**Product: six-pin electrical power feedthrough on a CF40 vacuum flange**

**Who needs it and why**
- Builders and users of ultra-high vacuum chambers, who power heaters, evaporators and filaments inside.
- Six separate conductors must cross the chamber wall without a leak.

**Electrical**
- 15 A continuous in each conductor, all six at once.
- 5 kV DC from any conductor to earth or to its neighbour. Power is off during pump-down. The chamber earths the flange and guards live ends.
- Less than 4 W of heat in all six conductors together.

**Vacuum and temperature**
- Chamber to 1e-10 mbar, with 1 bar outside. Helium leak under 1e-10 mbar l/s.
- Repeated bakes at 450 °C, the chamber's own figure.
- Also used on helium-cooled chambers, down to -269 °C.
- No trapped gas on the vacuum side.

**Must fit**
- CF40 port to ISO 3669: outside 69.9 mm, thickness 12.7 mm, six M6 bolts on a 58.7 mm circle.
- Copper gasket 48.2 x 37 x 2 mm, with access for a helium leak test.
- Port tube of 35 mm bore.
- Push-on contacts and set-screw couplers for 0.094 inch pins, at both ends.

**Size**
- Conductors reach 35 to 50 mm into the chamber from the sealing face.
- At least 10 mm of bare conductor for the contact in air.
- No more than 40 mm behind the flange.

**Handling**
- A contact pushed on with 40 N at either end.
- A hand leaning sideways with 100 N on the seal of one conductor, in air.
- Cables have their own strain relief.

**Business**
- 300 a year.
- Middle price: a sound seal comes before the last saving.
- Made by a vacuum-component maker in small batches. Special tooling is open only to parts needed by the thousand.
- Bad conductor seals must be found before they are committed to a finished flange.

The designer's answer:

**What the wall has to survive**

The air load is small: 0.1 MPa on the 41.9 mm sealing circle is about 140 N. Heat is the hard part. Between room temperature and 450 °C, stainless steel grows about 0.55% more than the metals that seal well to ceramic. The seal must live with that at every bake, and still hold 5 kV beside an earthed flange.

**One insulator or six**

A single ceramic disc carrying all six conductors has few pieces. If it fills the gasket's 37 mm bore, the steel outgrows its metal rim by 18.5 x 0.0055 = 0.10 mm in radius. Round a 7 mm tube the figure is 0.019 mm. One bad joint would also scrap the disc with all its conductors. Glass beads fused into the flange are cheaper, but an 11 mm hole round a 2.4 mm pin gives only 4.3 mm of surface, and common sealing glasses are near their strain point at 450 °C.

So I make six separate pin units, each brazed and leak-tested before it meets the flange. Each has a rod, a cap, an alumina insulator and a thin sleeve that is welded to the flange. The flange never enters the brazing furnace, so its knife edge keeps its hardness and finish.

**The weld that has to flex**

Sleeve and cap are Kovar, which expands much as alumina does. If the sleeve were welded to solid plate, it would take the whole mismatch: 0.0055 x 138,000 = 760 MPa. I therefore leave a free-standing lip in the flange, 0.5 mm thick and 2.4 mm high, and weld the sleeve's 0.38 mm wall to its edge. The two share the movement.

The weld goes on the vacuum side. On the air side it would leave the 0.02 mm crevice round the sleeve open to the chamber. The lip ends 2 mm below the recess floor, where nothing laid across the flange touches it. The sleeve is 6.96 mm in a 7.00 mm bore and guided over 9.1 mm, so it leans 0.25° at most. Its wider neck starts 2.5 mm clear of the flange's air face, so the sleeve can lengthen without pulling on the weld.

Each lip stands in an 11 mm port, which leaves a 1.5 mm trench for the cutter and the beam. On a 25.4 mm pin circle the ports have 1.7 mm of steel between them, and their outer edges lie on 36.4 mm, just inside the gasket's bore. That leaves little choice of circle.

**Holding 5 kV**

In air I want at least 6 mm of clean glazed surface. The insulator gives 8.2 mm between its two shoulders. Neighbouring caps are 5.0 mm apart, or about 4.8 mm if two units lean together.

In vacuum, the rod stands 1.9 mm from the sleeve. A 5 mm ceramic nose runs 7.5 mm down inside the sleeve to lengthen the surface path there. Its 2.8 mm bore limits the rod's sway, so the gap at the sleeve's mouth stays about 1.6 mm. The same bore vents the hollow under the cap to the chamber.

**The conductor**

The contacts fix the rod at 2.4 mm. A Kovar rod would match the cap, but at about 0.49 µΩ·m it would make 2.1 W, or 13 W for six. Copper runs coolest, but it oxidises on the air side at bake temperature and grows more than nickel. I take Nickel 200: 0.096 µΩ·m x 87.5 mm / 4.52 mm² = 1.9 mΩ, which is 0.42 W at 15 A.

Brazing nickel straight into the ceramic fails in principle, because the rod shrinks more than alumina on cooling and pulls the joint apart. Instead the cap has an inward eyelet, 0.4 mm thick, that follows the rod. Its straight lap is 1.2 mm, three walls. The cap's skirt fits over the insulator's upper seat, and the sleeve's socket takes the lower one. Air pressure pushes cap, insulator and sleeve together, which puts the ceramic in compression. A contact pushed on in the vacuum pulls them apart, and the ceramic's brazes carry that at under 1 MPa.

**How each piece is made**

- **Flange:** 304L, turned from bar, with knife edge, recess and face in one chucking. Ports, lips and guide bores are then cut from the vacuum side in one set-up.
- **Sleeve:** turned from Kovar bar and nickel-plated, except at the weld rim.
- **Cap:** drawn from 0.4 mm Kovar sheet, so it has one wall thickness and rounded bends. It needs several draws with anneals between. 1,800 a year is where special tooling becomes open to me.
- **Insulator:** dry-pressed, fired and diamond-ground. Firing shrinkage is too uncertain for a 0.035 mm braze gap, so both seats are ground, then metallised.
- **Rod:** drawn wire, straightened, cut and chamfered.
- **Filler:** silver-copper eutectic BVAg-8, entered in the program as fine silver, with no zinc or cadmium to evaporate. Two rings of 0.4 mm wire and one foil washer serve each pin. Each ring holds 2.8 mm³ for a gap of about 1.7 mm³, and a ceramic shoulder keeps it against its socket.

Bar, sheet, wire and filler are bought. Gasket, bolts and contacts belong to the chamber.

**Putting it together**

Each unit is stacked cap up: sleeve, ring, insulator, ring, cap, rod, washer. The fixture centres the rod and sets its projection. The stack is brazed in vacuum at 830 °C, 50 °C above the filler's melting point. After its leak test the unit goes into the flange from the air side, long rod first, until its rim is level with the lip. A laser then fuses the two from the vacuum side, 13 mm from the nearest braze.

**Check against the brief**

- **CF40 fit:** met. The outside is 69.9 mm, the thickness 12.7 mm, and six 6.8 mm holes lie on 58.7 mm. With the faces closed, each knife edge sinks 0.35 mm into the gasket. Two grooves let helium reach it.
- **35 mm tube:** met by the bare rods. They lie within 27.8 mm, 3.6 mm from the tube, or about 3.4 mm if a unit leans outward. A coupler placed inside the tube uses up part of that gap, and how wide it may be at 5 kV is still to be worked out.
- **Contacts:** met, with 2.4 mm rods for 0.094 inch, or 2.39 mm.
- **Reach in vacuum:** met, 42.5 mm, within 35 to 50.
- **Bare end in air:** met, 12 mm less about 0.3 mm of filler, for 10 asked.
- **Room behind the flange:** met, 32.3 mm of 40.
- **Heat:** met, 2.5 W cold. Near 100 °C nickel resists about a third more, which gives 3.4 W, under the 4 W allowed.
- **15 A continuous:** to be tested. I expect the vacuum tips to run about 85 K above the room.
- **5 kV:** to be tested on every unit, to earth and between neighbours. Damp or dirt on the ceramic will lower it.
- **Leak rate and 1e-10 mbar:** to be tested. No hollow is closed off on the vacuum side.
- **450 °C bakes:** not shown, and still to be tested by repeated cycles. I estimate a stress range of 540 MPa in the sleeve and 410 MPa in the lip, against 545 and 370 MPa for their hot and cold yield together. The lip is 11% over, so it may yield a little at each bake, and the sleeve has almost nothing in hand. Before release the lip's height and wall must change to bring both down, or a fatigue sum must show how many bakes they last. The buyer has yet to say how many are wanted. The eyelet on the nickel rod needs the same sum.
- **-269 °C:** to be tested. Ordinary Kovar can turn martensitic that cold, so sleeves and caps need melts proven by a cold soak. The steel's shrinkage also widens the stress range of the bakes, by an amount not yet worked out.
- **40 N push:** met in air, missed in the vacuum. The eyelet braze sees 40 / (π x 2.4 x 1.2) = 4.4 MPa, the cap's crown about 140 MPa in bending, and the sleeve under 6 MPa. Such a braze bears over 100 MPa, and annealed Kovar yields near 345 MPa. The long rod end buckles only near 150 N, but a push tilted by 3° puts 2 N sideways on its tip, which is its limit. The short end in air bears about 10 N sideways, so the same tilt does it no harm. The long end must be held close behind the contact by a removable support, which the model does not have. Still to be worked out are how the support stands on the flange clear of the lips and the knife edge, how little play it may leave the rod, and how it comes away past a fitted contact and its cable. It must then be tried before release.
- **100 N sideways:** to be tested. At the cap's top it puts 169 MPa in the sleeve and 48 MPa in the ceramic, both moderate beside Kovar's yield and alumina's 300 MPa or so, but the thin sleeve also bears on the edge of its bore. By leverage that edge takes about 330 N and the weld 230 N, and the stresses there must be worked out before the test.
- **Early test of seals:** met for the three brazes of each pin. A bad final weld still risks the whole unit.
- **Price:** not costed. The cap's draw tools are the largest doubt and need a quote before release.

The bare rods are the weak spot in handling. Brazing leaves them soft, and about 10 N sideways at the air end or 2 N at the vacuum tip brings them near yield. The cables' strain relief is essential. Caps and rod ends are also live and bare, so they rely on the chamber's guard.

design.py (build123d, millimetres) builds the pieces and their assembly, and ends with product, the parts list, where each made piece names the folder of its shop programs. Its other words: bodies: what moves as one, the first standing still; joins: how the copies of a body hold; order: each copy with the way it comes from, and how far; stands: false if it is held, hung or bolted down; mounted: what a wall, door or bench holds; part_of: the larger machine; yearly: how many are made in a year; spec: the ratings, loads, sizes and flows of such a product.

FILE: design.py
"""Six-pin power feedthrough, 5 kV and 15 A a pin, on a fixed CF40 flange."""
from math import radians, tan

from build123d import *


# Flange: CF40 to ISO 3669, for a copper gasket 48.2 x 2 and six M6 bolts
FLANGE_D = 69.9
FLANGE_T = 12.7
FLANGE_CHAMFER = 0.8
BOLTS = 6
BOLT_CIRCLE = 58.7
BOLT_HOLE_D = 6.8
FIRST_HOLE = 180 / BOLTS  # degrees from a leak groove
RECESS_D = 48.3
KNIFE_D = 41.9
KNIFE_DEPTH = 0.65
OUTER_FLANK = 20  # degrees to the face
INNER_FLANK = 30  # degrees to the axis
FLOOR_DEPTH = 1.2
TROUGH_R = 0.4  # between the outer flank and the wall
LEAK_GROOVE_W = 2
LEAK_GROOVE_DEPTH = 1.4
KNIFE_H = FLOOR_DEPTH - KNIFE_DEPTH
INNER_FOOT_D = KNIFE_D - 2 * KNIFE_H * tan(radians(INNER_FLANK))
TROUGH_DEPTH = KNIFE_DEPTH + (RECESS_D - KNIFE_D) / 2 * tan(radians(OUTER_FLANK))  # where the flank meets the wall

# Ports for the pins: in each stands a thin weld lip, which flexes with its sleeve in a bake
PINS = 6
PIN_CIRCLE = 25.4
PORT_D = 11
LIP_DEPTH = 2  # from the floor of the recess to the weld
LIP_D = 8
LIP_H = 2.4
GUIDE_D = 7  # reamed through lip and plate, holds the sleeve square
LEAD_IN = 0.4
LIP_TOP = FLOOR_DEPTH + LIP_DEPTH

# Rod: takes push-on contacts or set-screw couplers for 0.094 inch pins
ROD_D = 2.4
ROD_L = 87.5
ROD_CHAMFER = 0.2
ROD_IN_VACUUM = 42.5  # beyond the flange's face

# Cap: a drawn cup with an inward eyelet, thin enough to follow the rod as it grows and shrinks
CAP_L = 5.3
CAP_T = 0.4
CAP_BEND_R = 0.6  # in the middle of the wall
SKIRT_D = 7.7
SKIRT_L = 2.35
CROWN_D = 6.7
EYELET_L = 2
ROD_HOLE_D = 2.5
SOCKET_D = SKIRT_D - 2 * CAP_T  # in cap and sleeve, round the insulator
SOCKET_L = 2.3  # braze lap
STEP_TOP = SKIRT_L + (SKIRT_D - CROWN_D) / 2

# Weld sleeve: fast at its rim only, its neck clear of the flange, so that each lengthens freely
SLEEVE_L = 15.5
WELD_PLAY = 0.04
SLEEVE_D = GUIDE_D - WELD_PLAY
SLEEVE_BORE_D = 6.2
NECK_D = 7.6
NECK_L = 3.5
BARREL_L = SLEEVE_L - NECK_L

# Insulator: a ground seat at each end, and beside it a shoulder that keeps the braze ring against its socket
INSULATOR_D = 7.3
BARE_L = 8.2  # glazed, from shoulder to shoulder
BRAZE_WIRE_D = 0.4
BRAZE_GAP = 0.035  # a side, between the coated faces
COATS_T = 0.03  # metallising and nickel on the ceramic, nickel in the socket
SEAT_D = SOCKET_D - 2 * (BRAZE_GAP + COATS_T)
SEAT_L = SOCKET_L + BRAZE_WIRE_D
NOSE_D = 5
NOSE_L = 7.5  # creepage on the vacuum side
INSULATOR_BORE_D = 2.8  # limits the rod's sway and vents the cap to the chamber
INSULATOR_CHAMFER = 0.1  # clears the corner radius of the sleeve's socket
CONE_L = 0.3  # carries the cap's step
BODY_L = BARE_L + 2 * SEAT_L + CONE_L

# Braze filler runs into its gap and leaves only a fillet; it is drawn as it is laid
BRAZE_RING_R = (SEAT_D + BRAZE_WIRE_D) / 2
WASHER_D = 3.7  # round the rod, in the eyelet's mouth
WASHER_HOLE_D = 2.7
WASHER_T = 0.3

# Places along a pin, from the sleeve's welded rim toward the air side
INSULATOR_AT = SLEEVE_L - SOCKET_L
CAP_AT = SLEEVE_L + BARE_L + 2 * BRAZE_WIRE_D
ROD_AT = -LIP_TOP - ROD_IN_VACUUM
SLEEVE_RING_AT = SLEEVE_L + BRAZE_WIRE_D / 2
CAP_RING_AT = CAP_AT - BRAZE_WIRE_D / 2
WASHER_AT = CAP_AT + CAP_L

AXIS_Z = FLANGE_D / 2
UP = (Align.CENTER, Align.CENTER, Align.MIN)
DOWN = (Align.CENTER, Align.CENTER, Align.MAX)


def make_flange():
    """The sealing face lies at z = 0 and looks along +z."""
    with BuildPart() as flange:
        Cylinder(FLANGE_D / 2, FLANGE_T, align=DOWN)
        chamfer(flange.edges().filter_by(GeomType.CIRCLE), FLANGE_CHAMFER)
        with BuildSketch(Plane.XZ) as recess:  # gasket recess and knife edge
            Polygon((0, 0), (0, -FLOOR_DEPTH), (INNER_FOOT_D / 2, -FLOOR_DEPTH), (KNIFE_D / 2, -KNIFE_DEPTH),
                    (RECESS_D / 2, -TROUGH_DEPTH), (RECESS_D / 2, 0), align=None)
            fillet(recess.vertices().sort_by(Axis.Y).first, TROUGH_R)
        revolve(axis=Axis.Z, mode=Mode.SUBTRACT)
        with BuildSketch():  # leak grooves
            with PolarLocations((FLANGE_D + RECESS_D) / 4, 2):
                SlotCenterToCenter((FLANGE_D - RECESS_D) / 2, LEAK_GROOVE_W)
        extrude(amount=-LEAK_GROOVE_DEPTH, mode=Mode.SUBTRACT)
        with PolarLocations(BOLT_CIRCLE / 2, BOLTS, FIRST_HOLE):
            Hole(BOLT_HOLE_D / 2)
        with PolarLocations(PIN_CIRCLE / 2, PINS, FIRST_HOLE):
            Hole(PORT_D / 2, LIP_TOP + LIP_H)
            with Locations((0, 0, -LIP_TOP)):
                Cylinder(LIP_D / 2, LIP_H, align=DOWN)
            with Locations(Location((0, 0, -FLANGE_T), (180, 0, 0))):
                CounterSinkHole(GUIDE_D / 2, GUIDE_D / 2 + LEAD_IN, counter_sink_angle=90)
    return flange.part


def make_sleeve():
    """The rim that is welded to the flange lies at z = 0."""
    with BuildPart() as sleeve:
        Cylinder(SLEEVE_D / 2, BARREL_L, align=UP)
        with Locations((0, 0, SLEEVE_L)):
            Cylinder(NECK_D / 2, NECK_L, align=DOWN)
            CounterBoreHole(SLEEVE_BORE_D / 2, SOCKET_D / 2, SOCKET_L)
    return sleeve.part


def make_insulator():
    """The face that sits on the sleeve's ledge lies at z = 0."""
    with BuildPart() as insulator:
        Cylinder(SEAT_D / 2, BODY_L, align=UP)
        chamfer(insulator.edges().sort_by(Axis.Z).last, CONE_L)
        chamfer(insulator.edges().sort_by(Axis.Z).first, INSULATOR_CHAMFER)
        with Locations((0, 0, SEAT_L)):
            Cylinder(INSULATOR_D / 2, BARE_L, align=UP)
        Cylinder(NOSE_D / 2, NOSE_L, align=DOWN)
        chamfer(insulator.edges().sort_by(Axis.Z).first, INSULATOR_CHAMFER)
        Hole(INSULATOR_BORE_D / 2)
    return insulator.part


def make_cap():
    """The skirt's rim lies at z = 0."""
    skirt, crown, eyelet = (SKIRT_D - CAP_T) / 2, (CROWN_D - CAP_T) / 2, (ROD_HOLE_D + CAP_T) / 2
    top = CAP_L - CAP_T / 2
    with BuildPart() as cap:
        with BuildSketch(Plane.XZ):
            with BuildLine():
                FilletPolyline((skirt, 0), (skirt, SKIRT_L), (crown, STEP_TOP), (crown, top), (eyelet, top),
                               (eyelet, CAP_L - EYELET_L), radius=CAP_BEND_R)
            trace(line_width=CAP_T)
        revolve(axis=Axis.Z)
    return cap.part


def make_rod():
    with BuildPart() as rod:
        Cylinder(ROD_D / 2, ROD_L, align=UP)
        chamfer(rod.edges().filter_by(GeomType.CIRCLE), ROD_CHAMFER)
    return rod.part


def make_braze_ring():
    with BuildPart() as ring:
        Torus(BRAZE_RING_R, BRAZE_WIRE_D / 2)
    return ring.part


def make_braze_washer():
    with BuildPart() as washer:
        Cylinder(WASHER_D / 2, WASHER_T, align=UP)
        Hole(WASHER_HOLE_D / 2)
    return washer.part


if __name__ == "__main__":
    flange, sleeve, insulator, cap, rod = make_flange(), make_sleeve(), make_insulator(), make_cap(), make_rod()
    ring, washer = make_braze_ring(), make_braze_washer()
    face = Location((0, 0, AXIS_Z), (0, 90, 0))
    pins = [face * port * Location((0, 0, -LIP_TOP), (180, 0, 0))
            for port in PolarLocations(PIN_CIRCLE / 2, PINS, FIRST_HOLE)]
    assembly = Compound(children=[
        face * flange,  # Flange-1
        *[pin * sleeve for pin in pins],  # Sleeve
        *[pin * Pos(Z=INSULATOR_AT) * insulator for pin in pins],  # Insulator
        *[pin * Pos(Z=CAP_AT) * cap for pin in pins],  # Cap
        *[pin * Pos(Z=ROD_AT) * rod for pin in pins],  # Rod
        *[pin * Pos(Z=at) * ring for at in (SLEEVE_RING_AT, CAP_RING_AT) for pin in pins],  # Braze ring
        *[pin * Pos(Z=WASHER_AT) * washer for pin in pins],  # Braze washer
    ])

UNITS = range(1, PINS + 1)
AIR_SIDE = [-1, 0, 0]


def pin_copies(n):
    """The copies of one pin unit, in the order in which they are stacked for the furnace, cap up."""
    return [f"Sleeve-{n}", f"Braze ring-{n}", f"Insulator-{n}", f"Braze ring-{n + PINS}",
            f"Cap-{n}", f"Rod-{n}", f"Braze washer-{n}"]


def pin_joins(n):
    """The furnace fixture centres the rod's long end and sets its projection. For the weld the caps stand on a
    plate that brings each sleeve's rim level with its lip."""
    sleeve, sleeve_ring, insulator, cap_ring, cap, rod, washer = pin_copies(n)
    return [[insulator, sleeve, "braze"], [sleeve_ring, sleeve, "braze"],
            [cap, insulator, "braze"], [cap_ring, cap, "braze"],
            [rod, cap, "braze"], [washer, cap, "braze"],
            [sleeve, "Flange-1", "weld"]]


def pin_stack(n):
    first, *others = pin_copies(n)
    return {"group": f"pin {n}",
            "steps": [{"put": [first]}, *[{"put": [copy], "from": AIR_SIDE, "travel": ROD_L} for copy in others]]}


product = {
    "name": "Six-pin power feedthrough on a CF40 flange",
    "yearly": 300,
    "part_of": "vacuum chamber",
    "stands": False,
    "mounted": ["Flange-1"],
    "pieces": {
        "Flange": {"folder": "flange", "material": "stainless steel 304L", "finish": "stainless steel"},
        # Sleeve and cap: Kovar from melts whose samples stay free of martensite after a soak at -269 C
        # The sleeve is plated but for 1 mm at its weld rim
        "Sleeve": {"folder": "sleeve", "material": "nickel alloy Kovar", "finish": "nickel"},
        "Insulator": {"folder": "insulator", "material": "ceramic Al2O3", "finish": "white ceramic"},
        "Cap": {"folder": "cap", "material": "nickel alloy Kovar", "finish": "#dcc5a6 nickel"},
        "Rod": {"folder": "rod", "material": "nickel alloy 200", "finish": "nickel"},
        "Braze ring": {"folder": "braze_ring", "material": "fine silver", "finish": "#6a6e70 silver"},
        "Braze washer": {"folder": "braze_washer", "material": "fine silver", "finish": "silver"},
    },
    "bodies": {"feedthrough": ["Flange-1"]},
    "joins": [join for n in UNITS for join in pin_joins(n)],
    "order": [*[pin_stack(n) for n in UNITS],
              {"put": ["Flange-1"]},
              *[{"put": [f"@pin {n}"], "from": AIR_SIDE, "travel": ROD_L} for n in UNITS]],
    "spec": {
        "mates": [["Flange-1", "CF40 flange", [0, 0, AXIS_Z], [1, 0, 0]]],
        "size": [ROD_L, FLANGE_D, FLANGE_D], "grams": 350,
        "vacuum": ["Flange-1", *[f"{piece}-{n}" for piece in ("Sleeve", "Insulator", "Cap", "Rod") for n in UNITS]],
        "mbar": 1e-10, "bar": 1, "bake_c": 450, "range_c": [-269, 450],
        "volts": 5000, "amps": 15,  # DC, each pin; the chamber earths the flange and guards the bare ends
        "watts": 2.5,  # no supply: the loss in the six rods at full current
        "loads": [{"on": "Flange-1", "newtons": 140, "way": [1, 0, 0]},  # the air on the sealed circle
                  {"on": "Cap-1", "newtons": 100, "way": [0, 0, -1]},  # a hand leaning on a cap
                  {"on": "Rod-1", "newtons": 40, "way": [1, 0, 0]}],  # a contact being pushed on
    },
}
